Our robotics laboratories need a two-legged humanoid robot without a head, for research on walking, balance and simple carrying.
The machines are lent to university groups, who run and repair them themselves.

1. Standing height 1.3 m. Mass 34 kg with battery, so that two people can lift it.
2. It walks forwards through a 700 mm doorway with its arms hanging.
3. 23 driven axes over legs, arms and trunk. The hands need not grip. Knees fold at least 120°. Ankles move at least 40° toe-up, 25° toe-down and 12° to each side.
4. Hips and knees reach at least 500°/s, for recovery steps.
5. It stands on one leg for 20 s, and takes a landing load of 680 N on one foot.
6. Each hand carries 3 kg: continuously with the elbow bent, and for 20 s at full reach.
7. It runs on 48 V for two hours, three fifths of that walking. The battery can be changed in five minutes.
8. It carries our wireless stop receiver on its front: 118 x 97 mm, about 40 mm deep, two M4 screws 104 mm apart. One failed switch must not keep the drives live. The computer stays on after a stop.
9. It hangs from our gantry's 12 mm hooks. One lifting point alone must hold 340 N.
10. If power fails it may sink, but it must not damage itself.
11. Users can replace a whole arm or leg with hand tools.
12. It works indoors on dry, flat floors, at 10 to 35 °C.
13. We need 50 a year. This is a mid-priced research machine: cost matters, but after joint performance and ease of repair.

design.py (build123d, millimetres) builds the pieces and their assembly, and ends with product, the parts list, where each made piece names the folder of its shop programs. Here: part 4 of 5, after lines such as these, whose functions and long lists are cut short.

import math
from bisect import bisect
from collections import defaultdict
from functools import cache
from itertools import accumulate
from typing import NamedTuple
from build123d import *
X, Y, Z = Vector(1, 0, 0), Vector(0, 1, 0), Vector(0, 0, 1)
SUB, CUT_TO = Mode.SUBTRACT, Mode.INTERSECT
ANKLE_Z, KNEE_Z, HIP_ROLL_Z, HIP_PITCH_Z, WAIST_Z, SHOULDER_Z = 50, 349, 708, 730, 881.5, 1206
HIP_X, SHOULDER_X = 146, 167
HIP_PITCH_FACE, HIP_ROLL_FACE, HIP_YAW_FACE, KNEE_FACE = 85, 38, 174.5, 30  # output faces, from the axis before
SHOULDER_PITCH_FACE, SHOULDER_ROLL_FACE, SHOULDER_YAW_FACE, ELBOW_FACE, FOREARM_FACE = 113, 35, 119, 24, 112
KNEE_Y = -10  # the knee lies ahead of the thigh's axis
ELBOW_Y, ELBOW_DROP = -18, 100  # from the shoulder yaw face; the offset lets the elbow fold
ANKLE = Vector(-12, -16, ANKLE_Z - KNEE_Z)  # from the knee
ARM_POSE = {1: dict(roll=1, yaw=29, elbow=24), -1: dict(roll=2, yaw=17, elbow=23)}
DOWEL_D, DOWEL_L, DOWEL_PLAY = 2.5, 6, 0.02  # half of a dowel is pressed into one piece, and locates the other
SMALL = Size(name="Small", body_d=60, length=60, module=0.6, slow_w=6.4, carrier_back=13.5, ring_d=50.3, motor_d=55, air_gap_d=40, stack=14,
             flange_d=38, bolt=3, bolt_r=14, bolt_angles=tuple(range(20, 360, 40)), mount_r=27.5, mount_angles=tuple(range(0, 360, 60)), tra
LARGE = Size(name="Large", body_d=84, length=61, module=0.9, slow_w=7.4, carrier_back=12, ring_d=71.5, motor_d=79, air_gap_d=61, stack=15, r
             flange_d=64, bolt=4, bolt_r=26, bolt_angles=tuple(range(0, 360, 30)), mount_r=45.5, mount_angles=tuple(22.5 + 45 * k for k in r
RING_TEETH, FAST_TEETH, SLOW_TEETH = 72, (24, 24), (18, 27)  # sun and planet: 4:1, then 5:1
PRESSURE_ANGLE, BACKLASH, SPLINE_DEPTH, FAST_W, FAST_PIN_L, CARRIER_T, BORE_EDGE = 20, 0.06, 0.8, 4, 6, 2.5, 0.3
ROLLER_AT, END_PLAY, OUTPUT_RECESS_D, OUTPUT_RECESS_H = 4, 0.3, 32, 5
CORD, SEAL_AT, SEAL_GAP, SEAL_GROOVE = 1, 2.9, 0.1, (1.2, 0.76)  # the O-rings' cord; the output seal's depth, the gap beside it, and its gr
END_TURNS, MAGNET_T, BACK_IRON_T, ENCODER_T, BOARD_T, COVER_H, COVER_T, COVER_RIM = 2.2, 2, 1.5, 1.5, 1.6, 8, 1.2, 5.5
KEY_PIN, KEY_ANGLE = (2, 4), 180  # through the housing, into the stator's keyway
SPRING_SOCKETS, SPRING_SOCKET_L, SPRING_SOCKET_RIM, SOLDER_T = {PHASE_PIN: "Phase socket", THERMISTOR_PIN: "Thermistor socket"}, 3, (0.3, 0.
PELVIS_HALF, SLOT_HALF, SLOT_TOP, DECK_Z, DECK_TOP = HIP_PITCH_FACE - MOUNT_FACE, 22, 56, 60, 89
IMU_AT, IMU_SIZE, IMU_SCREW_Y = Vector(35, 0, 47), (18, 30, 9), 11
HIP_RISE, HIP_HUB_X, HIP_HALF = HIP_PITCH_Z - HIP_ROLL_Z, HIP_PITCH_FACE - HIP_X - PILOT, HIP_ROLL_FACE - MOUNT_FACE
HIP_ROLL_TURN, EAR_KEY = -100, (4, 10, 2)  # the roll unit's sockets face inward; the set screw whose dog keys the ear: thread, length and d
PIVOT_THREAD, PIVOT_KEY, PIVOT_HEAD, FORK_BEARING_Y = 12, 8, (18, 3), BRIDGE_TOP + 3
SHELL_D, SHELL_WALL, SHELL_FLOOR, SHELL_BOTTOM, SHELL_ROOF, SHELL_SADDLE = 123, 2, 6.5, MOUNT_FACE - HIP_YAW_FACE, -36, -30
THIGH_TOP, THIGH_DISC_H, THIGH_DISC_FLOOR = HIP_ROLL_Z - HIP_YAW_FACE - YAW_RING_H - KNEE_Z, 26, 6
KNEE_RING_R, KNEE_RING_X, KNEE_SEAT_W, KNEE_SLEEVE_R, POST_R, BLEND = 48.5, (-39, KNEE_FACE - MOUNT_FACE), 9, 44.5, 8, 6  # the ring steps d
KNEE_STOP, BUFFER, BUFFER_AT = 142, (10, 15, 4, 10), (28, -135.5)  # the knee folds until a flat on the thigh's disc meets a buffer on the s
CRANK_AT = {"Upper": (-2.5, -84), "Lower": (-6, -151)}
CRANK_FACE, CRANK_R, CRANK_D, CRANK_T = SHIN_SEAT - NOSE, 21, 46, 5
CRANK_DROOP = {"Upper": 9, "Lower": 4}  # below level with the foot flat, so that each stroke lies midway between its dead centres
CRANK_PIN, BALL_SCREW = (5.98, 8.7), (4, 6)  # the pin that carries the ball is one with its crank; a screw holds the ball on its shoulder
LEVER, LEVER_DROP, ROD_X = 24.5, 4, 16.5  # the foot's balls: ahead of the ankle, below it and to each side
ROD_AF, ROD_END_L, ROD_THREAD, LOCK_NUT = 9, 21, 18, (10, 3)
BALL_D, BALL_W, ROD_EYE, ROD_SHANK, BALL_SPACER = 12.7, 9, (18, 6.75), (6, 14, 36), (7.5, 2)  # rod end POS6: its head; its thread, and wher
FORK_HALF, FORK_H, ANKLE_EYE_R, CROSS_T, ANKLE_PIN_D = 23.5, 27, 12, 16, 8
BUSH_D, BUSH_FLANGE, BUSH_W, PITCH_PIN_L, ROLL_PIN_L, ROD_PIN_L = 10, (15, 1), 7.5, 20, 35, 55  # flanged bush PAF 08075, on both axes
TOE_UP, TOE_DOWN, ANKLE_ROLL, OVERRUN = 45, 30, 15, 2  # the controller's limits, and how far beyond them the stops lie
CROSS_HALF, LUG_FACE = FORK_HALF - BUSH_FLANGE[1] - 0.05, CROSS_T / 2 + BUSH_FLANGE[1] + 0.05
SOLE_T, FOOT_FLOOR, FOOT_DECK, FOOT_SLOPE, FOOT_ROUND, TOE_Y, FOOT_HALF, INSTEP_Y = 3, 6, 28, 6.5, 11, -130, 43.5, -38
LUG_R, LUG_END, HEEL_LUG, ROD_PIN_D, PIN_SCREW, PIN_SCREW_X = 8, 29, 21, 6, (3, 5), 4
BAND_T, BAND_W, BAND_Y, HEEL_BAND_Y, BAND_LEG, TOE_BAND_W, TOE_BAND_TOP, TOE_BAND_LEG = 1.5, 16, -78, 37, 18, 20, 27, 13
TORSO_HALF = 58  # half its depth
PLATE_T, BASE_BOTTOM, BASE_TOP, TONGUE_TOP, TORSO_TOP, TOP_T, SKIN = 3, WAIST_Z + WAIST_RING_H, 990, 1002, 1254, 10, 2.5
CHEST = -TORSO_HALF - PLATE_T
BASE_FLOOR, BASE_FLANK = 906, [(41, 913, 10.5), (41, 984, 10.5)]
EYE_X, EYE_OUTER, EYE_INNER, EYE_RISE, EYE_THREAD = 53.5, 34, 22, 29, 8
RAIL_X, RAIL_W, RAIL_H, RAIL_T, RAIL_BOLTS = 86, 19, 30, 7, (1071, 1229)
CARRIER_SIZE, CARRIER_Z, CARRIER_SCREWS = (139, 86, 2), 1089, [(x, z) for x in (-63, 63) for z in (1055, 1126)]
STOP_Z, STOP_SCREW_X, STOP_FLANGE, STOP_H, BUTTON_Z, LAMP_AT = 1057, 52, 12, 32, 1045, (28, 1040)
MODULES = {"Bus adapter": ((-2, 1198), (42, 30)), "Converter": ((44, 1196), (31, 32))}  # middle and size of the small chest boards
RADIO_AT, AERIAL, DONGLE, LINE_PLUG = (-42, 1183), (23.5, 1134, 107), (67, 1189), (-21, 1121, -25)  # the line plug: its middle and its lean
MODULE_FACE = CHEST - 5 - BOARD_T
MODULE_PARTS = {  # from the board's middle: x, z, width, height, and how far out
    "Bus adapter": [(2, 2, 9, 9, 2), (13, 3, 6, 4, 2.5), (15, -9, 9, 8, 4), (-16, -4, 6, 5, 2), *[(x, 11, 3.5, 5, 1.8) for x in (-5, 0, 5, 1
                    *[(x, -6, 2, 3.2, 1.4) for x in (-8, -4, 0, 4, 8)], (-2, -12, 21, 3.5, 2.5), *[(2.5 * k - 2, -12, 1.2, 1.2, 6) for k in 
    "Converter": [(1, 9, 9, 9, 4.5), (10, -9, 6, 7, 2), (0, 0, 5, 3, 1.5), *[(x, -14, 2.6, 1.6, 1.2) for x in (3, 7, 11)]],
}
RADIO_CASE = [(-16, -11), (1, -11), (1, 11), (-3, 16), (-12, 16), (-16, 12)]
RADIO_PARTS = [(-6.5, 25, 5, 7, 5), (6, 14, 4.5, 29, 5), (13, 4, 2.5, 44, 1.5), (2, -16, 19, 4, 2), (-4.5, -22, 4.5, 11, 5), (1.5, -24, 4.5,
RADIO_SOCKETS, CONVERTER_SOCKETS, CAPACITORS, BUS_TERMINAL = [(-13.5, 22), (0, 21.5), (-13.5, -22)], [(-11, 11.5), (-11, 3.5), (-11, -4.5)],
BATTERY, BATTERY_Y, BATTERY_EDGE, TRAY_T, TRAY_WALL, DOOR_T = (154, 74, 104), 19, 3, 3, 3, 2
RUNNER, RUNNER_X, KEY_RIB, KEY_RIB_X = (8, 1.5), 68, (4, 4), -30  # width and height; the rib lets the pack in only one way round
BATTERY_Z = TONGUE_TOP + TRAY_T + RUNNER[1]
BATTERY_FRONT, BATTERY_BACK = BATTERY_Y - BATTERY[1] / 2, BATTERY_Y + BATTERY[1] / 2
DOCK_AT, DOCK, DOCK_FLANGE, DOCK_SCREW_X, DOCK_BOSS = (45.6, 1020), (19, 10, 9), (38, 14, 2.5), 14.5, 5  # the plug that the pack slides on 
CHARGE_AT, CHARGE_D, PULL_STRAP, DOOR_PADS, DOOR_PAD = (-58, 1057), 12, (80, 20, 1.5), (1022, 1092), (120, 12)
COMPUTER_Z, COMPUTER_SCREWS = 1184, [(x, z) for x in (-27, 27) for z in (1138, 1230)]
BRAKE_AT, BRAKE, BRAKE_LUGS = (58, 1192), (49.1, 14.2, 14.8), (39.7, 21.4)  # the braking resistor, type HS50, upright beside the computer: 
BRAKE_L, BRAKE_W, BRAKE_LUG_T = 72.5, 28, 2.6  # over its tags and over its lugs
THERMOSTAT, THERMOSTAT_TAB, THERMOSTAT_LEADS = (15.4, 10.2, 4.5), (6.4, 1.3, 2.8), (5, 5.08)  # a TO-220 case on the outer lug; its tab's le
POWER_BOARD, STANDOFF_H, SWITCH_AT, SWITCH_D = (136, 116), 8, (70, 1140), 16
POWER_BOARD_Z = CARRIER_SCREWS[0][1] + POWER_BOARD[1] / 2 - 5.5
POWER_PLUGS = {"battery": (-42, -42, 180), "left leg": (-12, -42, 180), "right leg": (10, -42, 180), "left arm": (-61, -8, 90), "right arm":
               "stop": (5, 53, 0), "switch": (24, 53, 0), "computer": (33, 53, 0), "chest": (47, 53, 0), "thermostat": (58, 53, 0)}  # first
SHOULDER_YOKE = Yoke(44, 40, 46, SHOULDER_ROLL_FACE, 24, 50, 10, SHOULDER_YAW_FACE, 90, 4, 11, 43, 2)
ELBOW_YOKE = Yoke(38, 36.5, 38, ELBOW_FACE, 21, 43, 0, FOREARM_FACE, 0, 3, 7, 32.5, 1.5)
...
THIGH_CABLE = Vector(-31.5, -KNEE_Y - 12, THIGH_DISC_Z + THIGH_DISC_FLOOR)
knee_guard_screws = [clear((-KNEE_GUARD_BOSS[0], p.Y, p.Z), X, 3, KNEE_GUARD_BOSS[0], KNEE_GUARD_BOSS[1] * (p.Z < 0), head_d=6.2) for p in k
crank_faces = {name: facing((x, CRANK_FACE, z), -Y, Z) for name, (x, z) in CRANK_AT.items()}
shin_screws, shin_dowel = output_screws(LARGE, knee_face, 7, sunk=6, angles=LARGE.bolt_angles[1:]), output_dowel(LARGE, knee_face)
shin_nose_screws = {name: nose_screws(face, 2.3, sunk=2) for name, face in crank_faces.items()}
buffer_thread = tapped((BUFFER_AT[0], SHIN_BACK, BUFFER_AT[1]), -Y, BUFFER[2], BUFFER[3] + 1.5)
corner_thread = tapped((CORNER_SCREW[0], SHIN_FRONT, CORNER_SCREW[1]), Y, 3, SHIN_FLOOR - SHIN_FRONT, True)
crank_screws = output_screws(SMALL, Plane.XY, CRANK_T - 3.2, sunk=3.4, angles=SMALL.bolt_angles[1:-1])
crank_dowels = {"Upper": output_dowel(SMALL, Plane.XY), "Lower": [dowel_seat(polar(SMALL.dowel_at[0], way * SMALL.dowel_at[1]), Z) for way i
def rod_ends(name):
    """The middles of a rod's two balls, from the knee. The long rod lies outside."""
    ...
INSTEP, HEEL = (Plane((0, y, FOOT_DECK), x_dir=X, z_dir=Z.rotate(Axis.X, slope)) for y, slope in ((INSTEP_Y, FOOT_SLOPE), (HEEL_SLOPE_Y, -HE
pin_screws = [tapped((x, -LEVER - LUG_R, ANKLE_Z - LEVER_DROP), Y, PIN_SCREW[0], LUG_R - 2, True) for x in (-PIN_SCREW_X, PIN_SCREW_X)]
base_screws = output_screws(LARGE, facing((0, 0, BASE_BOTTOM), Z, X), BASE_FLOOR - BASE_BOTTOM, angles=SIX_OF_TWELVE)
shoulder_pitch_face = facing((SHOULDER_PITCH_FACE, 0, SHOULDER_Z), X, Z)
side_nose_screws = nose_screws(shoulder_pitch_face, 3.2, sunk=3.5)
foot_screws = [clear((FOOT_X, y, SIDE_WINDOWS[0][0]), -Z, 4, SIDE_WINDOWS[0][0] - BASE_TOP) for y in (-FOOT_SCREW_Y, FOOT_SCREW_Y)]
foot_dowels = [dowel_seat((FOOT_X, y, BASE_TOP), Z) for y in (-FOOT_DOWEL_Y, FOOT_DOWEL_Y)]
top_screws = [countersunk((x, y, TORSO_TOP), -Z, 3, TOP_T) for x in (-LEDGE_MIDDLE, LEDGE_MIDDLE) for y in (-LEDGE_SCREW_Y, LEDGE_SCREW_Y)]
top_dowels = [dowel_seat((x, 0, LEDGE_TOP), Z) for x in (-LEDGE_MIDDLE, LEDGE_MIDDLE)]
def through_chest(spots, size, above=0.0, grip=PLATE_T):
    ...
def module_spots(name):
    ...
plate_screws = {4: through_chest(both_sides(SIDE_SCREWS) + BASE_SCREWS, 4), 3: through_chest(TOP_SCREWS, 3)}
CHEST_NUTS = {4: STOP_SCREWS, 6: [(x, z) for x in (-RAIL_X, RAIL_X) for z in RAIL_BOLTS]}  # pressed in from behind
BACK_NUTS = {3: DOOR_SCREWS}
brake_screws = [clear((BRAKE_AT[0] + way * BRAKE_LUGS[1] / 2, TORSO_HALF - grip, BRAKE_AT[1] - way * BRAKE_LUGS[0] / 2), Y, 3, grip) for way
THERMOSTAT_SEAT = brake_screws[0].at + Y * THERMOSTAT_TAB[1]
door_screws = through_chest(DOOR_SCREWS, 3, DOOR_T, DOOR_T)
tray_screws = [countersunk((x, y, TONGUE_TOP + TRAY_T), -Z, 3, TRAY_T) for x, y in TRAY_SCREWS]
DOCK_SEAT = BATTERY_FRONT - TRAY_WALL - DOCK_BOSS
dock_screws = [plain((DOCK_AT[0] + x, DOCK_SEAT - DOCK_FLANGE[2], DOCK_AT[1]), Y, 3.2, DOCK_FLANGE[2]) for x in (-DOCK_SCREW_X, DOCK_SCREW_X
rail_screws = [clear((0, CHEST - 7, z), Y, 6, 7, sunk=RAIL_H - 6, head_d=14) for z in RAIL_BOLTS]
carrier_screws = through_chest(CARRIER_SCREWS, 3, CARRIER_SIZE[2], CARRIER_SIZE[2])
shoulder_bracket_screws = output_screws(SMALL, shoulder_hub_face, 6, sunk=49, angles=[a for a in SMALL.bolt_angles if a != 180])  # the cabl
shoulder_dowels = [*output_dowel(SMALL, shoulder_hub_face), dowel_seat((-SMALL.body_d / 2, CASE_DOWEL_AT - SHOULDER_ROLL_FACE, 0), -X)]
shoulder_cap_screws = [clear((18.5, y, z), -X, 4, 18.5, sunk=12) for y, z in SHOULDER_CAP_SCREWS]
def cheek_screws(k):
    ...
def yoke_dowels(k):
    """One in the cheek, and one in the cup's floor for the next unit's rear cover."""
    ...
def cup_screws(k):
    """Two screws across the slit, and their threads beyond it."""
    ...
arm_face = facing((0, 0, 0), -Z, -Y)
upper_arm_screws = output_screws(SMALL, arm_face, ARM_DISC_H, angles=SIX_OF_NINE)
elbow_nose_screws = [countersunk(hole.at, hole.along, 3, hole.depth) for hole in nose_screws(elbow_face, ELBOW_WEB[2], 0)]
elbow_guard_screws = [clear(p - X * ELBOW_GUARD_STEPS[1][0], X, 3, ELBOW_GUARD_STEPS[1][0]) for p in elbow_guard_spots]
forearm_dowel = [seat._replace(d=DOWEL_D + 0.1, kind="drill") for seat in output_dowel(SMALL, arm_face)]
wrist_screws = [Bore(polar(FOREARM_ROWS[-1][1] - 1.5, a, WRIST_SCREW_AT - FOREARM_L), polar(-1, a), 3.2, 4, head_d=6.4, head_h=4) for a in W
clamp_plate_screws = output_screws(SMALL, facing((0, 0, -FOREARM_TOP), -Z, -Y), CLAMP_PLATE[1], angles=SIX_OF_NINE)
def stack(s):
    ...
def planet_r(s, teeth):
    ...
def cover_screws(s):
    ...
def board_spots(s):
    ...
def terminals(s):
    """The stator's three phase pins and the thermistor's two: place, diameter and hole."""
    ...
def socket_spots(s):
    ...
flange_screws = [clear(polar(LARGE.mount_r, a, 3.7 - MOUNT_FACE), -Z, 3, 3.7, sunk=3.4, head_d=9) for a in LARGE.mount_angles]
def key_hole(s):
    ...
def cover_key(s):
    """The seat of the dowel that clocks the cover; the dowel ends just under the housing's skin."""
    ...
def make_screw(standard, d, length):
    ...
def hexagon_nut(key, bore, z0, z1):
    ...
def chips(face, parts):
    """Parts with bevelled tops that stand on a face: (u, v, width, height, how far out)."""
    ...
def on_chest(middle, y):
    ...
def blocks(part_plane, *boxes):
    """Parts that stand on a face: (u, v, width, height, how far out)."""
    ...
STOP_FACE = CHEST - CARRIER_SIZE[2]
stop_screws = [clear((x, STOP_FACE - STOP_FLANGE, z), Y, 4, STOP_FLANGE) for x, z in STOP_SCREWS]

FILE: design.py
@cache
def make_radio_receiver():
    """A flat base with a raised case, the roots of its two aerials and a row of channel plugs."""
    face = on_chest(RADIO_AT, CHEST - 8)
    with BuildPart() as part:
        with BuildSketch(front(CHEST)), Locations(RADIO_AT):
            RectangleRounded(36, 58, 3)
        extrude(amount=8)
        chamfer(part.faces().sort_by(Axis.Y)[0].edges(), 0.8)
        with BuildSketch(face):
            add(outline(RADIO_CASE))
        extrude(amount=8)
        chamfer(part.faces().sort_by(Axis.Y)[0].edges(), 1.5)
        chips(face, RADIO_PARTS)
    return drilled(part)


@cache
def make_board_socket(width, length, height, poles):
    """A moulded socket on z = 0, with a window over each contact."""
    with BuildPart() as part:
        chips(Plane.XY, [(0, 0, width, length, height)])
        with BuildSketch(level(height)), GridLocations(0, (length - 3) / poles, 1, poles):
            Rectangle(width / 3, 1)
        extrude(amount=-1, mode=SUB)
    return drilled(part)


def make_capacitor():
    return round_piece([(0, 0), (3.3, 0), (3.3, 6.4), (2.7, 7), (0, 7)])


def module_screws(name):
    return [clear((x, CHEST - 6.6, z), Y, 2.5, 6.6) for x, z in module_spots(name)]


@cache
def make_module(name):
    """A small board on its two spacers."""
    (x, z), (w, h) = MODULES[name]
    with BuildPart() as part:
        with BuildSketch(front(CHEST)), Locations(*module_spots(name)):
            Circle(2.5)
        extrude(amount=5)
        with BuildSketch(front(CHEST - 5)), Locations((x, z)):
            RectangleRounded(w, h, 1.5)
        extrude(amount=1.6)
        chips(on_chest((x, z), MODULE_FACE), MODULE_PARTS[name])
    return drilled(part, module_screws(name))


@cache
def make_aerial():
    """A tapering blade; its knuckle and foot lie on the carrier plate."""
    x, z, length = AERIAL
    with BuildPart() as part:
        for share, width, depth in ((0, 9.6, 9), (0.96, 7, 6), (1, 4.5, 4.5)):
            with BuildSketch(level(z + share * length)), Locations((x, CHEST - depth / 2)):
                RectangleRounded(width, depth, 2)
        loft(ruled=True)
        chips(on_chest((x, z), STOP_FACE), [(0, -2, 6, 12, 5.5), (-3, -14, 14, 16, 4.5)])
    return drilled(part)


@cache
def make_dongle():
    """With its cap, its button and the ribbed strain relief of its lead."""
    x, z = DONGLE
    with BuildPart() as part:
        chips(on_chest(DONGLE, CHEST), [(0, -2, 11, 25, 9), (0, 11, 13, 8, 10), (0, 0, 5, 10, 10.5)])
        ribs = [(r, -14 - 2 * k - drop) for k in range(4) for r, drop in ((3.3, 0), (4.2 - 0.2 * k, 1))]
        revolve(Pos(x, CHEST - 5, z) * turned([(0, -12), (3.3, -12), *ribs, (3, -22), (0, -22)]), Axis((x, CHEST - 5, z), Z))
    return drilled(part)


@cache
def make_battery():
    """Its socket lies in its front and the charger's in its back; a groove in its underside takes the tray's rib."""
    with BuildPart() as part:
        with BuildSketch(level(BATTERY_Z)), Locations((0, BATTERY_Y)):
            RectangleRounded(*BATTERY[:2], 5)
        extrude(amount=BATTERY[2])
        with BuildSketch(flank()):
            for z, way in ((BATTERY_Z, 1), (BATTERY_Z + BATTERY[2], -1)):
                add(outline([(BATTERY_FRONT, z), (BATTERY_FRONT + BATTERY_EDGE, z), (BATTERY_FRONT, z + way * BATTERY_EDGE)]))
        extrude(amount=BATTERY[0], both=True, mode=SUB)
        with BuildSketch(front(BATTERY_BACK)), Locations((KEY_RIB_X, BATTERY_Z)):
            Rectangle(KEY_RIB[0] + 2, 2 * KEY_RIB[1] + 2)
        extrude(amount=BATTERY[1], mode=SUB)
        with BuildSketch(front(BATTERY_FRONT)), Locations(DOCK_AT):
            RectangleRounded(DOCK[0] + 0.2, DOCK[1] + 0.2, 2)
        extrude(amount=-DOCK[2], mode=SUB)
    return drilled(part, [plain((CHARGE_AT[0], BATTERY_BACK, CHARGE_AT[1]), -Y, CHARGE_D, 6, False)])


def make_pull_strap():
    """Webbing on the pack's back, to draw it out by."""
    (length, width, t), rise = PULL_STRAP, -CHEST - BATTERY_BACK - 0.5
    half = [(length / 2, 0), (length / 2, t), (length / 2 - 10, t), (length / 2 - 14, rise)], [(length / 2 - 14.5, rise - t), (length / 2 - 10.5, 0)]
    with BuildPart() as part:
        with BuildSketch(level(CHARGE_AT[1])):
            add(Pos(0, BATTERY_BACK) * outline([*both_sides(half[0]), *[(-x, y) for x, y in half[1][::-1]], *half[1]]))
        extrude(amount=width / 2, both=True)
    return part.part.solid()


def make_door_pad():
    """Drawn squeezed from 7 mm."""
    with BuildPart() as part:
        with BuildSketch(front(-CHEST)):
            Rectangle(*DOOR_PAD)
        extrude(amount=-CHEST - BATTERY_BACK)
    return part.part.solid()


@cache
def make_dock():
    """Its tapered nose finds the pack's socket."""
    with BuildPart() as part:
        with BuildSketch(front(DOCK_SEAT - DOCK_FLANGE[2] - 2.5)), Locations(DOCK_AT):
            RectangleRounded(*DOCK[:2], 2)
        extrude(amount=DOCK_SEAT - DOCK_FLANGE[2] - 2.5 - BATTERY_FRONT - DOCK[2] + 0.5)
        chamfer(part.faces().sort_by(Axis.Y)[-1].edges(), 1.5)
        with BuildSketch(front(DOCK_SEAT)), Locations(DOCK_AT):
            RectangleRounded(*DOCK_FLANGE[:2], 3)
        extrude(amount=DOCK_FLANGE[2])
    return drilled(part, dock_screws)


@cache
def make_brake_resistor():
    """The back plate is its heat sink. Its tags are sleeved once they are soldered."""
    (length, width, height), (x, z) = BRAKE, BRAKE_AT
    with BuildPart() as part:
        with BuildSketch(front(TORSO_HALF)), Locations(BRAKE_AT):
            Rectangle(width, length)
        extrude(amount=height)
        with BuildSketch(front(TORSO_HALF)), Locations(*[(x + way * BRAKE_W / 4, z - way * BRAKE_LUGS[0] / 2) for way in (1, -1)]):
            Rectangle(BRAKE_W / 2, length - BRAKE_LUGS[0])
        extrude(amount=BRAKE_LUG_T)
        with BuildSketch(level(z)), Locations((x, TORSO_HALF - height / 2)):
            Circle(1.2)
        extrude(amount=BRAKE_L / 2, both=True)
    return drilled(part, [plain(h.at, Y, 3.2, h.depth) for h in brake_screws])


def make_thermostat():
    """It lies on z = 0, about its screw's hole; its leads point along +x."""
    (length, width, height), (tab, tab_t, end), (leads, pitch) = THERMOSTAT, THERMOSTAT_TAB, THERMOSTAT_LEADS
    with BuildPart() as part:
        with BuildSketch(front()):
            add(Pos(-end, 0) * outline([(0, 0), (length, 0), (length, height), (tab, height), (tab, tab_t), (0, tab_t)]))
        extrude(amount=width / 2, both=True)
        with BuildSketch(flank(length - end)), Locations((0, height / 2)), GridLocations(pitch, 0, 2, 1):
            Rectangle(1, 0.5)
        extrude(amount=leads)
    return drilled(part, [plain((0, 0, tab_t), -Z, 3.6, tab_t)])


computer_threads = [tapped((x, TORSO_HALF, z), -Y, 3, 6) for x, z in COMPUTER_SCREWS]


@cache
def make_computer():
    with BuildPart() as part:
        with BuildSketch(front(TORSO_HALF)), Locations(*COMPUTER_SCREWS):
            Circle(3)
        extrude(amount=8)
        with BuildSketch(front(TORSO_HALF - 8)), Locations((0, COMPUTER_Z)):
            RectangleRounded(62, 100, 3)
        extrude(amount=1.6)
        board = front(TORSO_HALF - 9.6)
        blocks(board, (0, COMPUTER_Z + 8, 50, 80, 5), (-13, COMPUTER_Z - 42, 16, 16, 14), (9, COMPUTER_Z - 42, 14, 16, 15))
        blocks(board, *[(6 * k, COMPUTER_Z + 8, 2, 80, 24) for k in range(-4, 5)])
    return drilled(part, computer_threads)


imu_screws = [clear((0, y, 2), -Z, 2.5, 2) for y in (-IMU_SCREW_Y, IMU_SCREW_Y)]


@cache
def make_inertial_unit():
    with BuildPart() as part:
        with BuildSketch():
            RectangleRounded(*IMU_SIZE[:2], 3)
        extrude(amount=2)
        blocks(level(2), (0, 0, IMU_SIZE[0], 16, IMU_SIZE[2] - 2))
    return drilled(part, imu_screws)


def make_main_switch():
    r = SWITCH_D / 2
    return round_piece([(0, -24), (r - 2, -24), (r - 2, -20), (r, -20), (r, 0), (r + 1.5, 0), (r + 1.5, 1.5), (r - 2, 1.5), (r - 2, 2.5), (0, 2.5)])


def make_switch_nut():
    return hexagon_nut(19, SWITCH_D, -5, 0)


# ---- Putting it together
places, bodies, screw_kinds = defaultdict(list), defaultdict(list), {}
joins, joints, couples, loops, drives, tools, cables, units = [], [], [], [], [], [], [], {}
order = [[]]
LENGTHS = (4, 5, 6, 8, 10, 12, 14, 16, 20, 25, 30, 35, 40)
LINE_PLUG_FRAME = on_chest(LINE_PLUG, STOP_FACE).location * Rot(Z=90 + LINE_PLUG[2])
HOME, POWER_FRAME = Location(), facing((0, STANDOFF_H - TORSO_HALF, POWER_BOARD_Z), Y, -X).location


def spot(frame, p=(0, 0, 0)):
    return (frame * Pos(Vector(p))).position


def heading(frame, v):
    return spot(frame, v) - frame.position


def numbers(v):
    return [round(c, 4) + 0.0 for c in v]


def place(piece, frame, link):
    places[piece].append(frame)
    bodies[link].append(name := f"{piece}-{len(places[piece])}")
    return name


def step(names, way=None, travel=0):
    order[-1].append({"put": list(names)} | ({"from": numbers(way), "travel": travel} if way is not None else {}))


def fit(piece, frame, link, way=None, travel=0, **held):
    """Puts one copy in from `way`; held: press="Housing-1" and the like."""
    name = place(piece, frame, link)
    step([name], way, travel)
    joins.extend([name, other, how] for how, other in held.items())
    return name


def come_round(*moves):
    """The last step's copies come in by these moves, counted from their place outward."""
    order[-1][-1] = {"put": order[-1][-1]["put"], "path": [numbers(move) for move in moves]}


def begin():
    order.append([])


def finish(name, way, travel):
    steps = order.pop()
    order[-1].append({"group": name, "steps": steps})
    step(["@" + name], way, travel)


def screw_in(holes, frame, link, size, reach, standard="ISO4762", grip=None):
    """The longest stock screws that go no more than `reach` into their threads."""
    by_way = defaultdict(list)
    for hole in holes:
        length = 9.5 if standard == "TAPPING" else max(n for n in LENGTHS if n <= (grip or hole.depth) + reach)
        piece = f"{ {'ISO4762': 'Cap', 'ISO7380': 'Button', 'ISO10642': 'Countersunk', 'TAPPING': 'Tapping'}[standard]} screw {'M' * (standard != 'TAPPING')}{size}x{length}"
        screw_kinds[piece] = (standard, size, length)
        by_way[tuple(numbers(heading(frame, -hole.along))), length + hole.head_h + 2].append(place(piece, frame * hole.seat(), link))
    for (way, travel), names in by_way.items():
        step(names, way, travel)
    return [name for names in by_way.values() for name in names]


def doweled(piece, frame, link, seats, way=None, travel=0, how="press", **held):
    """Puts in a piece that has had its dowels set."""
    if way is not None:
        begin()
    copy = fit(piece, frame, link, **held)
    for seat in seats:
        fit("Dowel", frame * seat.seat() * Pos(0, 0, -seat.depth), link, heading(frame, -seat.along), DOWEL_L, **{how: copy})
    if way is not None:
        finish(f"{copy} with its dowels", way, travel)
    return copy


def hinge(name, on, moves, frame, axis=None, span=None):
    """span: the controller's limits, from the standing pose"""
    joints.append({"name": name, "type": "hinge", "on": on, "moves": moves, "at": numbers(frame.position), "axis": numbers(heading(frame, Z) if axis is None else axis)} | ({"range": list(span)} if span else {}))


def bearing(name, frame, inner_link, outer_link, way, travel, shaft=None, seat=None):
    """Pressed on a shaft, and set in its seat with retaining compound. A ring without a shaft or seat named is clamped."""
    pair = place(name + " inner ring", frame, inner_link), place(name + " outer ring", frame, outer_link)
    step(pair, way, travel)
    joins.extend([ring, other, how] for ring, other, how in zip(pair, (shaft, seat), ("press", "glue")) if other)


def actuator(s, name, case, out, fixed, moving, way, travel, axis=None, span=None, last=False, shut_in=False, plug_from=None, grommet=None):
    """Builds a unit aside and puts it in. case and out: the frames of its housing and of its output, on one face. last: it ends its chain; shut_in: it is plugged in before it goes home; plug_from: the side from which its plug is brought behind it."""
    z, n, back, ahead = stack(s), s.name, heading(case, -Z), heading(case, Z)
    train, carrier_link, rotor_link = out * Rot(Z=s.train_turn), name + " carrier", name + " rotor"
    sense = 1 if axis is None else round(axis.dot(ahead))
    hinge(name, fixed, moving, case, axis, span)

    def follower(link, on, frame, ratio, between):
        hinge(link, on, link, frame, ahead * sense)
        couples.append({"follows": link, "drive": name, "ratio": round(ratio, 6), "between": between, "planet": True})

    def planet_frames(teeth, top):
        return [train * Rot(Z=120 * k) * Pos(planet_r(s, teeth), 0, top) for k in range(3)]

    def pins(stage, teeth, carrier, link, end):
        names = [place(f"{n} {stage} pin", f, link) for f in planet_frames(teeth, end)]
        joins.extend([pin, carrier, "press"] for pin in names)
        step(names, back, 12)

    def planets(stage, teeth, link, top, turns):
        """Each goes in with its needle cage or its bush in it."""
        wheels = []
        for k, frame in enumerate(planet_frames(teeth, top), 1):
            begin()
            wheels.append(fit(f"{n} {stage} planet", frame, own := f"{name} {stage} planet {k}"))
            if stage == "slow":
                fit(f"{n} needle cage", frame, own, back, 10)
            else:
                fit(f"{n} planet bush", frame, own, back, 10, press=wheels[-1])
            finish(own, back, s.length)
            follower(own, link, frame, -turns * RING_TEETH / teeth[1], [wheels[-1], ring])
        return wheels

    slow_ratio, fast_ratio = 1 + RING_TEETH / SLOW_TEETH[0], 1 + RING_TEETH / FAST_TEETH[0]
    begin()
    housing = fit(f"{n} housing", case, fixed)
    begin()
    output = fit(f"{n} output carrier", out, moving)
    fit(f"{n} output seal", out * Pos(0, 0, -SEAL_AT), moving, ahead, 5)
    pins("slow", SLOW_TEETH, output, moving, z.slow - s.slow_w)
    tube = fit(f"{n} cable tube", out, moving, back, 14, press=output)
    bearing(f"{n} crossed roller", out * Pos(0, 0, -ROLLER_AT - s.roller[2]), moving, fixed, back, 20)
    fit(f"{n} lock ring", out, moving, back, 14)
    fit(f"{n} liner", out, moving, back, s.length, glue=tube)
    finish(name + " output", back, s.length + 2)
    ring = fit(f"{n} ring gear", train, fixed, back, s.length, press=housing)  # a shrink fit
    slow = planets("slow", SLOW_TEETH, moving, z.slow, 1)
    sun = fit(f"{n} slow sun", train * Pos(0, 0, z.slow), carrier_link, back, s.length)
    begin()
    pins("fast", FAST_TEETH, fit(f"{n} first carrier", train * Pos(0, 0, z.carrier), carrier_link), carrier_link, z.carrier - FAST_PIN_L)
    finish(carrier_link, back, s.length)
    follower(carrier_link, moving, out * Pos(0, 0, z.carrier), slow_ratio - 1, [sun, slow[0]])
    fast = planets("fast", FAST_TEETH, carrier_link, z.fast, slow_ratio)
    begin()  # the rotor is pressed together on the bench, with the shaft backed up, and screwed in as one
    shaft = fit(f"{n} rotor shaft", train * Rot(Z=180 / FAST_TEETH[0]), rotor_link)
    follower(rotor_link, fixed, case * Pos(0, 0, z.bearings - s.ball[3]), slow_ratio * fast_ratio, [shaft, fast[0]])
    bulkhead = fit(f"{n} bulkhead", case, fixed, back, 25)
    for k in (1, 2):
        bearing(f"{n} ball bearing", case * Pos(0, 0, z.bearings - k * s.ball[3]), rotor_link, fixed, back, 25, shaft, bulkhead)
    begin()
    hub = fit(f"{n} rotor hub", case, rotor_link, press=shaft)
    magnets = fit(f"{n} magnet ring", case, rotor_link, ahead, s.stack + 2, glue=hub)
    finish(name + " hub", back, 20)
    fit(f"{n} rotor encoder ring", case, rotor_link, back, 5, glue=hub)
    finish(rotor_link, back, s.length)
    fit("Key pin", case * key_hole(s).seat() * Pos(0, 0, -KEY_PIN[1] - 0.2), fixed, heading(case, -key_hole(s).along), 6, press=housing)
    stator = fit(f"{n} stator", case, fixed, back, s.length, glue=housing)
    begin()
    ring_hub = fit(f"{n} encoder hub", out, moving, glue=tube)
    fit(f"{n} output encoder ring", out, moving, back, 3, glue=ring_hub)
    finish(name + " output encoder", back, 20)
    begin()
    cover = doweled(f"{n} rear cover", case, fixed, [cover_key(s)])
    fit(f"{grommet or n} grommet", case * Pos(0, 0, -s.length), fixed, back, 4, snap=cover)
    fit(f"{n} O-ring", case * Pos(0, 0, z.cover - 1.4), fixed, ahead, 4)
    begin()
    board = fit(f"{n} driver board", case * Pos(0, 0, z.board) * Rot(X=180), fixed)
    way_in, way_on = ((frame := case * Pos(r, 0, z.cover) * Rot(X=180), fit("Socket", frame, fixed, back, 5, solder=board)) for r in socket_spots(s))
    contacts = [place(SPRING_SOCKETS[pin, hole], case * Pos(p + Z * z.board) * Rot(X=180), fixed) for p, pin, hole in terminals(s)]
    joins.extend([contact, board, "solder"] for contact in contacts)
    step(contacts, ahead, 5)
    finish(name + " board", ahead, 12)
    screw_in([clear(p + Z * z.board, -Z, 2.5, BOARD_T) for p in board_spots(s)], case, fixed, 2.5, 5, "ISO7380")
    finish(name + " cover", back, 14)
    screw_in(cover_screws(s), case, fixed, 3, 5.5, "ISO10642")

    def plug_in(piece, frame, socket):
        fit(piece, frame, fixed, back, 7, snap=socket)

    plug_in("Terminator" if last else "Plug", *way_on)
    if shut_in:
        plug_in("Plug", *way_in)
    finish(name + " unit", way, travel)
    if not shut_in:
        plug_in("Plug", *way_in)
    if plug_from is not None:
        come_round(back * 24, plug_from * 150)
    units[name] = dict(size=s, case=case, out=out, fixed=fixed, moving=moving, housing=housing, by=[stator, magnets])
    if span:
        drives.append({"joint": name, "by": [stator, magnets], "rated": s.rated, "peak": s.peak, "speed": s.rpm * 6, "brake": False})
    return housing


def face_on(frame, face, side=1, turn=0):
    """An output face of the left side, in place on either side."""
    return frame * facing(across(face.origin, side), across(face.z_dir, side), across(face.x_dir, side)).location * Rot(Z=turn * side)

def pelvis_and_waist():
    frame, link = Pos(0, 0, HIP_PITCH_Z), "pelvis"
    fit("Pelvis", frame, link)
    fit("Inertial unit", frame * Pos(IMU_AT), link, Z, 50)
    screw_in(imu_screws, frame * Pos(IMU_AT), link, 2.5, 6)
    fit("Waist drum", frame * Pos(0, 0, DECK_TOP), link, Z, 10)
    screw_in(drum_screws, frame, link, 4, 9)
    face = Pos(0, 0, WAIST_Z)
    actuator(LARGE, "waist yaw", face * Rot(Z=180), face, link, "torso", Z, 70, Z, (-150, 150), shut_in=True, grommet="Waist")
    screw_in(flange_screws, face, link, 3, 6.5)
    for side, word in SIDES:
        face = face_on(frame, hip_pitch_faces[1], side)
        housing = actuator(LARGE, f"{word} hip pitch", face, face, link, f"{word} hip", X * side, 70, -X, (-140, 140), shut_in=True)
        screw_in([h for h, a in zip(flange_screws, LARGE.mount_angles) if a in UPPER_HALF], face, link, 3, 6.5)
        cap_frame = frame * Rot(Z=90 - 90 * side)
        fit("Pelvis cap", cap_frame, link, -Z, 55, clamp=housing)
        screw_in(pelvis_cap_screws, cap_frame, link, 4, 9.5)
    fit("Pelvis guard", frame, link, Y, 60)
    screw_in(pelvis_guard_screws, frame, link, 3, 5.5, "ISO7380")


def leg(side, word):
    hip, thigh, lower, shin = (f"{word} {n}" for n in ("hip", "thigh", "lower thigh", "shin"))
    hand, out, frame = word.capitalize(), X * side, Pos(side * HIP_X, 0, HIP_ROLL_Z)
    begin()
    bracket = doweled(f"{hand} hip bracket", frame, hip, handed(hip_dowel, side))
    fit("Leg cable bush", frame * facing((side * HIP_WALL, 0, HIP_RISE), out, Z).location, hip, -out, 14, press=bracket)
    finish(hip, out, 10)
    screw_in(handed(hip_bracket_screws, side), frame, hip, 4, 7)
    come_round(out * 16.5, Y * 90)
    face = face_on(frame, hip_roll_face, side)
    actuator(LARGE, f"{word} hip roll", case := face * Rot(Z=HIP_ROLL_TURN * side), face, hip, thigh, -Y, 70, Y * -side, (-25, 120))
    screw_in([h for h, a in zip(flange_screws, LARGE.mount_angles) if a * side % 360 in ROLL_SCREW_ANGLES], case, hip, 3, 6.5)
    doweled(f"{hand} fork bridge", frame, hip, handed(bridge_dowels, side), Y, 30)
    screw_in(handed(bridge_screws, side), frame, hip, 3, 5.5)
    shell = fit(f"{hand} thigh shell", frame, thigh, -Z, 100)
    fit("Ear bush", face, thigh, -Y, 25, press=shell)
    fit("Ear key", frame * handed([ear_key], side)[0].seat() * Pos(0, 0, -ear_key.depth), thigh, -Y, 16)
    screw_in(ear_screws, frame, thigh, 4, 7)
    rear = frame * facing((0, FORK_BEARING_Y, 0), Y, X).location
    bearing("Large ball bearing", rear, hip, thigh, Y, 20, seat=shell)
    fit("Fork pivot", rear * Pos(0, 0, LARGE.ball[3]), hip, Y, 30)
    face = face_on(frame, hip_yaw_face, side)
    actuator(LARGE, f"{word} hip yaw", face * Rot(Z=90 * side), face, thigh, lower, -Z, 70, Z * side, (-150, 150), shut_in=True)
    screw_in(flange_screws, face, thigh, 3, 6.5)
    doweled("Yaw ring", face, lower, output_dowel(LARGE, Plane.XY), -Z, 10)
    screw_in(yaw_ring_screws, face, lower, 4, 7)
    frame = Pos(side * HIP_X, KNEE_Y, KNEE_Z)
    begin()
    post_copy = fit(f"{hand} lower thigh", frame, lower)
    fit("Leg cable bush", frame * Pos(across(THIGH_CABLE, side)), lower, Z, 30, press=post_copy)
    finish(lower, -Z, 10)
    screw_in(handed(lower_thigh_screws, side), frame, lower, 4, 8, "ISO10642")
    if side > 0:
        order[-1].append({"put": [strap := place("Strap", frame, lower)], "in_place": "wound"})
        joins.append([strap, post_copy, "tie"])
    face = face_on(frame, knee_face, side)
    actuator(LARGE, f"{word} knee", face, face, lower, shin, out, 70, X, (-5, 140), plug_from=-Y)
    screw_in(flange_screws, face, lower, 3, 6.5)
    guard_frame = frame * Rot(Z=90 - 90 * side) * Pos(KNEE_RING_X[0], 0, 0)
    fit("Knee guard", guard_frame, lower, -out, 20)
    screw_in(knee_guard_screws, guard_frame, lower, 3, 5.5)
    shin_copy = doweled(f"{hand} shin", frame, shin, handed(shin_dowel, side), out, 110)
    screw_in(handed(shin_screws, side), frame, shin, 4, 7)
    fit("Knee buffer", frame * handed([buffer_thread], side)[0].seat(), shin, Y, 12)
    screw_in(handed([corner_thread], side), frame, shin, 3, -1.5, "ISO7380")
    ankle(side, word, frame, shin_copy)


def ankle(side, word, frame, shin_copy):
    shin, cross, foot = f"{word} shin", f"{word} ankle cross", f"{word} foot"
    middle = frame * Pos(across(ANKLE, side))
    floor = middle * Pos(0, 0, -ANKLE_Z)
    for name, face in crank_faces.items():
        link, out = f"{word} {name.lower()} crank", face_on(frame, face, side, (90 + CRANK_DROOP[name]) * (-1 if name == "Upper" else 1))
        actuator(SMALL, link, face_on(frame, face, side, 180), out, shin, link, Y, 70, last=name == "Lower")  # its sockets lie low, clear of the folded thigh
        screw_in(handed(shin_nose_screws[name], side), frame, shin, 3, 6, "ISO7380")
        doweled("Upper crank" if name == "Upper" else link.capitalize(), out, link, crank_dowels[name], -Y, 20)
        screw_in(crank_screws, out, link, 3, 6.3)
    for way in (1, -1):
        fit("Flanged bush", middle * facing((way * FORK_HALF, 0, 0), X * way, Y).location, shin, X * -way, 10, press=shin_copy)
    cross_copy = fit("Ankle cross", middle, cross, -Z, 30)
    for way in (1, -1):
        fit("Pitch pin", middle * facing((way * (FORK_HALF - 13), 0, 0), X * way, Y).location, cross, X * way, 25, press=cross_copy)
    begin()
    foot_copy = fit("Foot", floor, foot)
    for way in (1, -1):  # their flanges take the rods' thrust along the roll pin
        fit("Flanged bush", middle * facing((0, way * LUG_FACE, 0), Y * way, X).location, foot, Y * -way, 8, press=foot_copy)
    fit("Sole", floor, foot, -Z, 5, glue=foot_copy)
    on_slope = lambda slope, y: floor * slope.location * Pos(0, (y - slope.origin.Y) / slope.z_dir.Z, 0)
    fit("Foot band", on_slope(INSTEP, BAND_Y), foot, INSTEP.z_dir, 25, glue=foot_copy)
    fit("Heel band", on_slope(HEEL, HEEL_BAND_Y), foot, HEEL.z_dir, 25, glue=foot_copy)
    fit("Toe band", on_slope(INSTEP, TOE_Y), foot, (Z - Y).normalized(), 15, glue=foot_copy)
    finish(foot, -Z, 40)
    fit("Roll pin", middle * facing((0, 1 - ROLL_PIN_L / 2, 0), Y, X).location, cross, Y, 40, press=cross_copy)
    hinge(f"{word} ankle pitch", shin, cross, middle, -X, (-TOE_DOWN, TOE_UP))
    hinge(f"{word} ankle roll", cross, foot, middle, Y * -side, (-ANKLE_ROLL, ANKLE_ROLL))  # with both axes on their stops, each crank stands 21 degrees or more short of dead centre
    for name, piece in (("Upper", "Long rod"), ("Lower", "Short rod")):
        link, crank_link = f"{word} {piece.lower()}", f"{word} {name.lower()} crank"
        top, bottom = (spot(frame, across(p, side)) for p in rod_ends(name))
        down = (bottom - top).normalized()
        square = lambda v: (v - down * v.dot(down)).normalized()
        begin()
        bar = fit(piece, facing(top + down * ROD_END_L, down, square(X)).location, link)
        for at, shank, pin, holder in ((top, down, -Y, crank_link), (bottom, -down, X, foot)):
            begin()
            step([end := place("Rod end", facing(at, square(pin), shank).location, link), place("Rod end ball", facing(at, pin, Z).location, holder)])
            joins.append([end, bar, "glue"])  # threadlocker
            fit("Lock nut", facing(at + shank * ROD_END_L, -shank, square(pin)).location, link, shank, 20)
            finish(f"{link} end at {holder}", -shank, 18)
        finish(link, -Y, 30)
        step([place("Ball spacer", facing(bottom + X * way * BALL_W / 2, X * way, Y).location, foot) for way in (1, -1)], -Y, 20)
        screw_in([clear(top - Y * BALL_W / 2, Y, BALL_SCREW[0], 0)], HOME, crank_link, *BALL_SCREW, "ISO7380")
        joints.append({"name": link, "type": "ball", "on": crank_link, "moves": link, "at": numbers(top), "axis": numbers(-Y)})
        loops.append({"between": [link, foot], "type": "ball", "at": numbers(bottom), "axis": numbers(X)})
    fit("Rod pin", middle * facing((-ROD_PIN_L / 2, -LEVER, -LEVER_DROP), X, Y).location, foot, X * side, 60, press=foot_copy)
    step([place("Set screw", floor * hole.seat() * Pos(0, 0, PIN_SCREW[1] + ROD_PIN_D / 2 - LUG_R), foot) for hole in pin_screws], -Y, 8)
    # The peak pitch torque puts 1.45 kN in each rod with the foot flat, and 1.8 kN at full toe-up: 3 and 3.6 kN on a 7 kN output bearing. The controller limits the rods' force to 2.2 kN.
    # Both units drive both axes through the rods; each axis names one of them
    for axis, other, name, lever in (("pitch", "roll", "upper", LEVER), ("roll", "pitch", "lower", ROD_X)):
        gain = lever / CRANK_R
        drives.append({"joint": f"{word} ankle {axis}", "by": units[f"{word} {name} crank"]["by"], "with": f"{word} ankle {other}", "rated": round(2 * SMALL.rated * gain), "peak": round(2 * SMALL.peak * gain), "speed": round(SMALL.rpm * 6 / gain), "brake": False})


def clinch(nuts, frame, plate):
    for size, spots in nuts.items():
        for x, z in spots:
            fit(f"Clinch nut M{size}", frame * facing((x, -TORSO_HALF, z), Y, X).location, "torso", heading(frame, Y), 5, press=plate)


def torso():
    link, about = "torso", Rot(Z=180)
    doweled("Waist ring", Pos(0, 0, WAIST_Z), link, output_dowel(LARGE, Plane.XY), Z, 10)
    fit("Torso base", HOME, link, Z, 10)
    screw_in(base_screws, HOME, link, 4, 7, grip=BASE_FLOOR - WAIST_Z)
    begin()
    fit("Battery tray", HOME, link)
    fit("Battery dock", HOME, link, -Y, 20)
    screw_in(dock_screws, HOME, link, 2.9, 0, "TAPPING")
    finish("tray", Z, 100)
    screw_in(tray_screws, HOME, link, 3, 5.5, "ISO10642")
    for side, word in SIDES:
        frame = Rot(Z=90 - 90 * side)
        begin()
        doweled("Torso side", frame, link, foot_dowels)
        face = face_on(HOME, shoulder_pitch_face, side)
        actuator(SMALL, f"{word} shoulder pitch", face * Rot(Z=180), face_on(HOME, facing(shoulder_pitch_face.origin, X, -Y), side), link, f"{word} shoulder", X * -side, 20, -X, (-160, 160))
        screw_in(side_nose_screws, frame, link, 3, 5.5)
        finish(f"{word} torso side", Z, 15)
        screw_in(foot_screws, frame, link, 4, 7)
    doweled("Top plate", HOME, link, top_dowels, Z, 15)
    screw_in(top_screws, HOME, link, 3, 6, "ISO10642")
    begin()
    chest = fit("Chest plate", HOME, link)
    clinch(CHEST_NUTS, HOME, chest)
    carrier = fit("Carrier plate", HOME, link, -Y, 5)
    fit("Chest grommet", HOME, link, -Y, 8, snap=chest)
    inside = [facing((x, -TORSO_HALF, z), Y, X).location for x, z in CARRIER_SCREWS]
    step([place("Standoff", f, link) for f in inside], Y, 5)
    screw_in(carrier_screws, HOME, link, 3, 3.5, "ISO7380", grip=CARRIER_SIZE[2] + PLATE_T)
    fit("Power board", POWER_FRAME, link, Y, 5)
    screw_in([clear((x, STANDOFF_H - TORSO_HALF + BOARD_T, z), -Y, 3, BOARD_T) for x, z in CARRIER_SCREWS], HOME, link, 3, 3.5, "ISO7380")
    step([place("Stop receiver", HOME, link), place("Stop button", facing((0, STOP_FACE - STOP_H, BUTTON_Z), -Y, X).location, link),
          place("Ready lamp", facing((LAMP_AT[0], STOP_FACE - STOP_H, LAMP_AT[1]), -Y, X).location, link)], -Y, 5)
    screw_in(stop_screws, HOME, link, 4, 8, "ISO7380")
    on_board = {"Bus adapter": {"Bus terminal": [BUS_TERMINAL]}, "Converter": {"Converter socket": CONVERTER_SOCKETS, "Capacitor": CAPACITORS}}
    for name in MODULES:
        face = on_chest(MODULES[name][0], MODULE_FACE).location
        step([place(name, HOME, link), *[place(piece, face * Pos(p), link) for piece, spots in on_board[name].items() for p in spots]], -Y, 5)
        screw_in(module_screws(name), HOME, link, 2.5, 4)
    # The radio gear sticks on foam tape
    step([radio := place("Radio receiver", HOME, link), *[place("Radio socket", on_chest(RADIO_AT, CHEST - 8).location * Pos(p), link) for p in RADIO_SOCKETS]], -Y, 5)
    joins.append([radio, chest, "glue"])
    for name in ("Aerial", "Dongle"):
        fit(name, HOME, link, -Y, 5, glue=chest)
    fit("Line plug", LINE_PLUG_FRAME, link, -Y, 5, glue=carrier)
    for x in (-RAIL_X, RAIL_X):
        fit("Chest rail", Pos(x, 0, 0), link, -Y, 5)
        screw_in(rail_screws, Pos(x, 0, 0), link, 6, 7)
    finish("chest", -Y, 50)
    for size, holes in plate_screws.items():
        screw_in(holes, HOME, link, size, 5.5, "ISO7380")
    begin()
    clinch(BACK_NUTS, about, fit("Back plate", about, link))
    fit("Brake resistor", HOME, link, -Y, 5)
    fit("Thermostat", facing(THERMOSTAT_SEAT, -Y, X).location, link, -Y, 5)
    screw_in(brake_screws, HOME, link, 3, 4.2, "ISO7380")
    fit("Computer", HOME, link, -Y, 5)
    screw_in(through_chest(COMPUTER_SCREWS, 3), about, link, 3, 5, "ISO7380")
    switch = about * facing((SWITCH_AT[0], CHEST, SWITCH_AT[1]), -Y, X).location
    fit("Main switch", switch, link, Y, 26)
    fit("Switch nut", switch * Pos(0, 0, -PLATE_T), link, -Y, 26)
    finish("back", Y, 45)
    for size, holes in plate_screws.items():
        screw_in(holes, about, link, size, 5.5, "ISO7380")
    step(pack := [place("Pull strap", HOME, link), place("Battery", HOME, link)], Y, 95)
    joins.append([*pack, "glue"])
    begin()
    door = fit("Battery door", about, link)
    for z in DOOR_PADS:
        fit("Door pad", Pos(0, 0, z), link, -Y, 5, glue=door)
    finish("door", Y, 10)
    screw_in(door_screws, about, link, 3, 6, "ISO7380")
    step([place("Lifting eye", Pos(x, 0, TORSO_TOP), link) for x in (-EYE_X, EYE_X)], Z, 12)


def arm_frames(side):
    """Shoulder, shoulder yoke, shoulder yaw face, elbow, folded elbow, forearm face and wrist, in the standing pose."""
    pose, shoulder = ARM_POSE[side], Pos(side * SHOULDER_X, 0, SHOULDER_Z)
    raised = shoulder * Rot(Y=-side * pose["roll"])
    yawed = raised * Pos(0, 0, -SHOULDER_YAW_FACE) * Rot(Z=side * pose["yaw"])
    elbow = yawed * Pos(0, ELBOW_Y, -ELBOW_DROP)
    folded = elbow * Rot(X=-pose["elbow"])
    rolled = folded * Pos(0, 0, -FOREARM_FACE) * Rot(Z=-side * pose["yaw"])
    return shoulder, raised, yawed, elbow, folded, rolled, rolled * Pos(0, 0, -FOREARM_L)


def arm(side, word):
    shoulder_link, yoke_link, upper, elbow_link, forearm = (f"{word} {n}" for n in ("shoulder", "shoulder yoke", "upper arm", "elbow yoke", "forearm"))
    shoulder, raised, yawed, elbow, folded, rolled, wrist = arm_frames(side)
    hand, pose, roll_face = word.capitalize(), ARM_POSE[side], facing((0, -SHOULDER_ROLL_FACE, 0), -Y, -Z)
    frame = shoulder * Rot(Y=90 - 90 * side)
    bracket = doweled("Shoulder bracket", frame, shoulder_link, shoulder_dowels, X * side, 15)
    fit("Shoulder cable bush", frame * facing((SHOULDER_CABLE_X, SHOULDER_HALF, 0), Y, X).location, shoulder_link, Y, 14, press=bracket)
    screw_in(shoulder_bracket_screws, frame, shoulder_link, 3, 6)
    housing = actuator(SMALL, f"{word} shoulder roll", face_on(shoulder, roll_face, side, -90), face_on(raised, roll_face, side), shoulder_link, yoke_link, X * side, 65, Y * -side, (-10 - pose["roll"], 130 - pose["roll"]))
    fit("Shoulder cap", frame, shoulder_link, X * side, 45, clamp=housing)
    screw_in(shoulder_cap_screws, frame, shoulder_link, 4, 7.5)

    def unit_in_cup(k, copy, frame, link, name, out, moving, span, last=False):
        case, below = face_on(frame * Pos(0, 0, -k.next_face), arm_face, side), heading(frame, -Z)
        housing = actuator(SMALL, name, case, face_on(out, arm_face, side), link, moving, below, 32, below * -side, span, last, shut_in=True)
        joins.append([housing, copy, "clamp"])
        screw_in(handed(cup_screws(k)[0], side), frame, link, k.screw, 2 * k.screw + SLIT)
        fit("Collar", case, link, below, 35, glue=housing)

    begin()
    unit_in_cup(SHOULDER_YOKE, doweled(f"{hand} shoulder yoke", raised, yoke_link, handed(yoke_dowels(SHOULDER_YOKE), side)), raised, yoke_link, f"{word} shoulder yaw", yawed, upper, (-150 - pose["yaw"], 150 - pose["yaw"]))
    begin()
    copy = doweled(f"{hand} upper arm", yawed, upper, handed(output_dowel(SMALL, arm_face), side))
    fit("Arm cable bush", yawed * Pos(0, 0, -1), upper, heading(yawed, Z), 28, press=copy)
    finish(upper, heading(yawed, -Z), 10)
    screw_in(upper_arm_screws, yawed, upper, 3, 6)
    come_round(heading(yawed, Z * -26), heading(yawed, X * 70))
    face, out = facing((ELBOW_FACE, 0, 0), X, -Z), heading(elbow, X * side)
    actuator(SMALL, f"{word} elbow", face_on(elbow, face, side, 180), face_on(folded, face, side), upper, elbow_link, -out, 50, heading(elbow, -X), (-pose["elbow"], 140 - pose["elbow"]))
    screw_in(handed(elbow_nose_screws, side), yawed, upper, 3, 5.5, "ISO10642")
    guard_frame = elbow * Rot(Z=90 - 90 * side) * Pos(-ELBOW_HALF, 0, 0)
    guard = fit("Elbow guard", guard_frame, upper, -out, 30)
    screw_in(elbow_guard_screws, guard_frame, upper, 3, 5.5)
    fit("Line connector", guard_frame * Pos(CONNECTOR_AT), upper, -out, 5, glue=guard)  # on foam tape
    cheek = folded * Rot(Z=90 * side)
    copy = doweled(f"{hand} elbow yoke", cheek, elbow_link, handed(yoke_dowels(ELBOW_YOKE), side), out, 15)
    screw_in(cheek_screws(ELBOW_YOKE), cheek, elbow_link, 3, 6)
    unit_in_cup(ELBOW_YOKE, copy, cheek, elbow_link, f"{word} forearm roll", rolled, forearm, (pose["yaw"] - 110, pose["yaw"] + 110), last=True)
    doweled("Forearm", rolled, forearm, forearm_dowel, heading(rolled, -Z), 10, how="glue")
    fit("Clamp plate", rolled, forearm, heading(rolled, -Z), FOREARM_L)
    screw_in(clamp_plate_screws, rolled, forearm, 3, 6, grip=FOREARM_TOP + CLAMP_PLATE[1])
    copy = fit(f"{hand} hand", wrist, forearm, heading(rolled, -Z), 20)
    screw_in(wrist_screws, rolled, forearm, 2.9, 0, "TAPPING")
    finish(f"{word} arm", -Y, 120)
    screw_in(cheek_screws(SHOULDER_YOKE), raised, yoke_link, 3, 6)
    tools.append({"on": copy, "at": numbers(spot(wrist, (0, 0, -70))), "payload_kg": 3})


SIDES = ((1, "left"), (-1, "right"))


def build():
    pelvis_and_waist()
    for side, word in SIDES:
        leg(side, word)
    torso()
    for side, word in SIDES:
        arm(side, word)
    wire_up()

def copies(name, piece=None):
    """All copies of a piece, in the order of their numbers."""
    shape = (piece or make_screw(*screw_kinds[name])).wrapped
    return [Solid(shape.Moved(frame.wrapped)) for frame in places[name]]


# ---- Cables
# Rails
#   48 V drives: battery (46.8 V, 60 A peak) > dock > 60 A fuse > contactor > transistor switch on the power board > four harnesses. All wire has thin PTFE insulation.
#       The precharge bridges the transistor switch through a self-protecting PTC; it takes 0.1 s, and is given up after 0.3 s.
#       Each leg has 2.5 mm2 all the way down, behind a 30 A fuse; the waist unit is first in the left leg's chain. Each arm has 1 mm2 behind a 15 A fuse.
#       Peak torque is 16 A (small) or 22 A (large) in the windings. Held still, that takes 4 or 5 A from the rail, and at full power 8 or 12 A. Walking takes 6 A in all, and rising from a squat 25 A.
#       The controller keeps each chain within its fuse and the sum within the pack's 60 A, by holding back speed.
#       Above 57.7 V the power board's chopper turns braking energy into the resistor on the back plate, with the contactor open too. That branch has a 5 A fuse, and a thermostat on the resistor cuts the drives.
#       Its plug alone has three poles, 5 mm apart and the middle one empty, so it fits no other socket.
#   48 V standby: 3 A fuse, ahead of the main one > main switch > stop receiver and the 12 V converter. It feeds nothing on the drives' side, so the computer stays on when they are cut or shorted.
#   12 V, 1.6 A: computer, contactor coil, the power board's supervisor, and the 5 V converter on the chest.
#   5 V, 3 A: bus adapter and inertial unit; radio receiver and dongle take theirs from the computer's USB.
# Each harness is plus, minus and a twisted CAN-FD pair, which is drawn as one wire, simplified. It runs from one unit's inner socket through the hollow shaft to the next unit's outer socket.
# Its contacts are threaded bare, and then clicked into the plug. It twists between the unit's grommet and what holds it in the next link: a rubber bush, a hole or a groove.
# Each unit's driver board is plugged on to the stator's pins, three for the windings and two for the thermistor, and reads both encoder rings.
# There are no brakes or fans. One of the stop receiver's two contacts feeds the contactor's coil, and the other holds the transistor switch and the precharge on: its own button, that of its hand-held sender, or the main switch opens both.
# The supervisor reads both contacts and the rail before, between and behind the two switches, and talks to the computer over a serial line; either can open both switches.
# At each arming it proves that the contactor and then the transistor switch are open before it closes them, and it stays off if one isn't, or if the chopper conducts out of turn.
RED_WIRE, BLACK_WIRE, WHITE_WIRE = "#b3171c rubber", "#121213 rubber", "#d8d8d4 rubber"
LEG_WIRE, LIMB_WIRE, BUS_WIRE, LEAD_WIRE, BATTERY_WIRE, THICK_LEAD = 2.8, 1.8, 1.8, 1.5, 4, 5.5
BEND = 3.1  # the least radius, in diameters


def on(link, frame, *corners, side=1):
    """Corners (x, y, z) or (x, y, z, radius) of a cable's way, as on the left side."""
    return [(link, spot(frame, across(c[:3], side)), c[3] if len(c) > 3 else 0) for c in corners]


def lay(way, least, *wires):
    """Wires (diameter, finish, two offsets) side by side along a way, round each corner on an arc."""
    ahead = (way[1][1] - way[0][1]).normalized()
    u = (X if abs(ahead.X) < 0.9 else Y).cross(ahead).cross(ahead).normalized()
    marks = [(way[0][0], way[0][1], ahead, u)]
    for (link, corner, radius), (_, following, _) in zip(way[1:], way[2:]):
        onward = (following - corner).normalized()
        angle, r = ahead.get_angle(onward), max(radius, least)
        if angle < 0.1:
            marks.append((link, corner, ahead, u))
            continue
        axis, start, steps = Axis((0, 0, 0), ahead.cross(onward)), corner - ahead * r * math.tan(math.radians(angle / 2)), math.ceil(angle / 50)
        inward = axis.direction.cross(ahead) * r
        marks += [(link, start + inward - inward.rotate(axis, a), ahead.rotate(axis, a), u.rotate(axis, a)) for a in (angle * k / steps for k in range(steps + 1))]
        ahead, u = onward, marks[-1][3]
    marks.append((way[-1][0], way[-1][1], ahead, u))
    marks = [m for m, following in zip(marks, marks[1:]) if (following[1] - m[1]).dot(m[2]) > 0.1] + marks[-1:]
    for d, finish, a, b in wires:
        cables.append({"d": d, "finish": finish, "through": [[link, numbers(p + n * a + t.cross(n) * b), numbers(t)] for link, p, t, n in marks]})


def bundle_r(d):
    return d * (BEND + 0.6)


def harness(d, *stretches, plus=RED_WIRE):
    lay(sum(stretches, []), bundle_r(d), (d, plus, 0.51 * d, 0.3 * d), (d, BLACK_WIRE, -0.51 * d, 0.3 * d), (BUS_WIRE, BLACK_WIRE, 0, -0.6 * d))


def pair(d, pitch, *corners, plus=RED_WIRE):
    lay(on("torso", HOME, *corners), BEND * d + pitch / 2 * (pitch < 2 * d), (d, plus, pitch / 2, 0), (d, BLACK_WIRE, -pitch / 2, 0))


def lead(d, *corners, finish=BLACK_WIRE):
    lay(on("torso", HOME, *corners), BEND * d, (d, finish, 0, 0))


def behind(name, d, *radii):
    """Corners behind a unit, one bend away from its cover."""
    unit = units[name]
    return on(unit["fixed"], unit["case"], *[(r, 0, -unit["size"].length - bundle_r(d) - 0.2, bundle_r(d)) for r in radii])


def plug(name, d, socket=1):
    """From a unit's inner plug to the first corner behind it."""
    unit = units[name]
    r = socket_spots(unit["size"])[socket]
    return on(unit["fixed"], unit["case"], (r, 0, 1 - unit["size"].length)) + behind(name, d, r)


def into(name, d):
    return plug(name, d, 0)[::-1]


def through(name, d):
    """From a unit's inner plug round into its hollow shaft."""
    return plug(name, d) + behind(name, d, 0)


def board_plug(name, pin, height):
    """A point over a plug of the power board; pin: how far from its first pin."""
    x, y, turn = POWER_PLUGS[name]
    return tuple(spot(POWER_FRAME, Vector(x, y, BOARD_T + height) + polar(pin, turn)))


def wire_leg(side, word):
    """From the hip pitch unit on."""
    hip, thigh, lower, shin = (f"{word} {n}" for n in ("hip", "thigh", "lower thigh", "shin"))
    roll, knee, d = Pos(side * HIP_X, 0, HIP_ROLL_Z), Pos(side * HIP_X, KNEE_Y, KNEE_Z), LEG_WIRE
    # Behind the roll unit both harnesses lie under the fork bridge's roof, where nothing moves
    harness(d, through(f"{word} hip pitch", d), on(hip, roll, (HIP_WALL + 9, 0, HIP_RISE), (HIP_WALL + 7, LARGE.length - HIP_ROLL_FACE + bundle_r(d) + 0.2, HIP_RISE), side=side), into(f"{word} hip roll", d))
    harness(d, through(f"{word} hip roll", d), on(thigh, roll, (0, -47.6, 0), (0, -42.3, SHELL_ROOF - 6), (0, -42.3, -70), (0, -LARGE.socket_r, -95)), into(f"{word} hip yaw", d)[1:])
    hole = tuple(THIGH_CABLE)[:2]
    harness(d, through(f"{word} hip yaw", d), on(lower, knee, (0, -KNEE_Y, THIGH_TOP), (*hole, THIGH_TOP), (*hole, 124, 25), (-23.7, -8, 94, 40), (-27.7, -27, 57, 25), (-47, -53, 30, 25), (-59, -50, -2, 25), (-60, -22, -LARGE.socket_r, 20), side=side),
            on(lower, knee, (-60, 0, -LARGE.socket_r), side=side), into(f"{word} knee", d)[1:], plus=BLACK_WIRE)
    # Behind the shin the harness keeps to the sides, where the folded thigh leaves room
    upper, back = f"{word} upper crank", CRANK_FACE + SMALL.length + bundle_r(d) + 0.2
    (way_in, way_on), lower_in = (CRANK_AT["Upper"][1] - r for r in socket_spots(SMALL)), CRANK_AT["Lower"][1] - SMALL.socket_r
    harness(d, through(f"{word} knee", d), on(shin, knee, (33.4, 0, 0), (33.4, 0, -47), (21, 6, -60), (26, back, -62), (26, back, way_in), side=side), into(upper, d))
    harness(d, plug(upper, d), on(shin, knee, (-40, back, way_on), (-41, 37, BUFFER_AT[1]), (-40, back, lower_in), side=side), into(f"{word} lower crank", d))


def wire_arm(side, word):
    shoulder, raised, yawed, elbow, folded, *_ = arm_frames(side)
    d, name, cheek = LIMB_WIRE, f"{word} arm", folded * Rot(Z=90 * side)
    x, y, z = board_plug(name, 2.5, 22)
    socket = into(f"{word} shoulder pitch", d)
    loop = on("torso", HOME, (84, -30, 1088), (120, -24, 1088, 14), (110, 4, 1022, 14), (88, 4, 1030), (88, 0, 1124), (socket[0][1].X * side, 0, 1124), side=side)
    lay(on("torso", HOME, board_plug(name, 2.5, 10), (x, y, z)) + loop + socket, bundle_r(d), (d, BLACK_WIRE, 0.51 * d, 0), (d, BLACK_WIRE, -0.51 * d, 0))
    lead(BUS_WIRE, (3 * side, CHEST - 5, 1196), (3 * side, -30, 1196), tuple(socket[0][1] - Y * 2.5), tuple(socket[1][1] - Y * 2.5))
    harness(d, through(f"{word} shoulder pitch", d), on(f"{word} shoulder", shoulder, (SHOULDER_CABLE_X, 0, 0), (SHOULDER_CABLE_X, 32, 0), side=side), into(f"{word} shoulder roll", d))
    harness(d, through(f"{word} shoulder roll", d), on(f"{word} shoulder yoke", raised, (0, -40.6, 0), (0, -40.6, -31), (0, -27, -44)), into(f"{word} shoulder yaw", d))
    # From the neck the harness hangs in an open loop to the line connector, and goes on from that to the elbow unit
    upper, (y, _, _, height, length, _) = f"{word} upper arm", CONNECTOR_PLUGS[0]
    x, y, top = CONNECTOR_AT[0] - ELBOW_HALF - height / 2, y - 2, CONNECTOR_AT[2] + length / 2 - 1
    harness(d, through(f"{word} shoulder yaw", d), on(upper, yawed, (0, 0, -36), (-26, 0, -36), side=side), on(upper, elbow, (x - 3, 2, 55, 20), (x, y, 20, 20), (x, y, top), side=side), plus=BLACK_WIRE)
    harness(d, on(upper, elbow, (x, -y, top), (x - 1, -y, SMALL.socket_r), (x - 1, 0, SMALL.socket_r), side=side), into(f"{word} elbow", d)[1:], plus=BLACK_WIRE)
    harness(d, through(f"{word} elbow", d), on(f"{word} elbow yoke", cheek, (0, -29.8, 0), (0, -29.8, -32), (0, -SMALL.socket_r, -45.5)), into(f"{word} forearm roll", d)[1:])
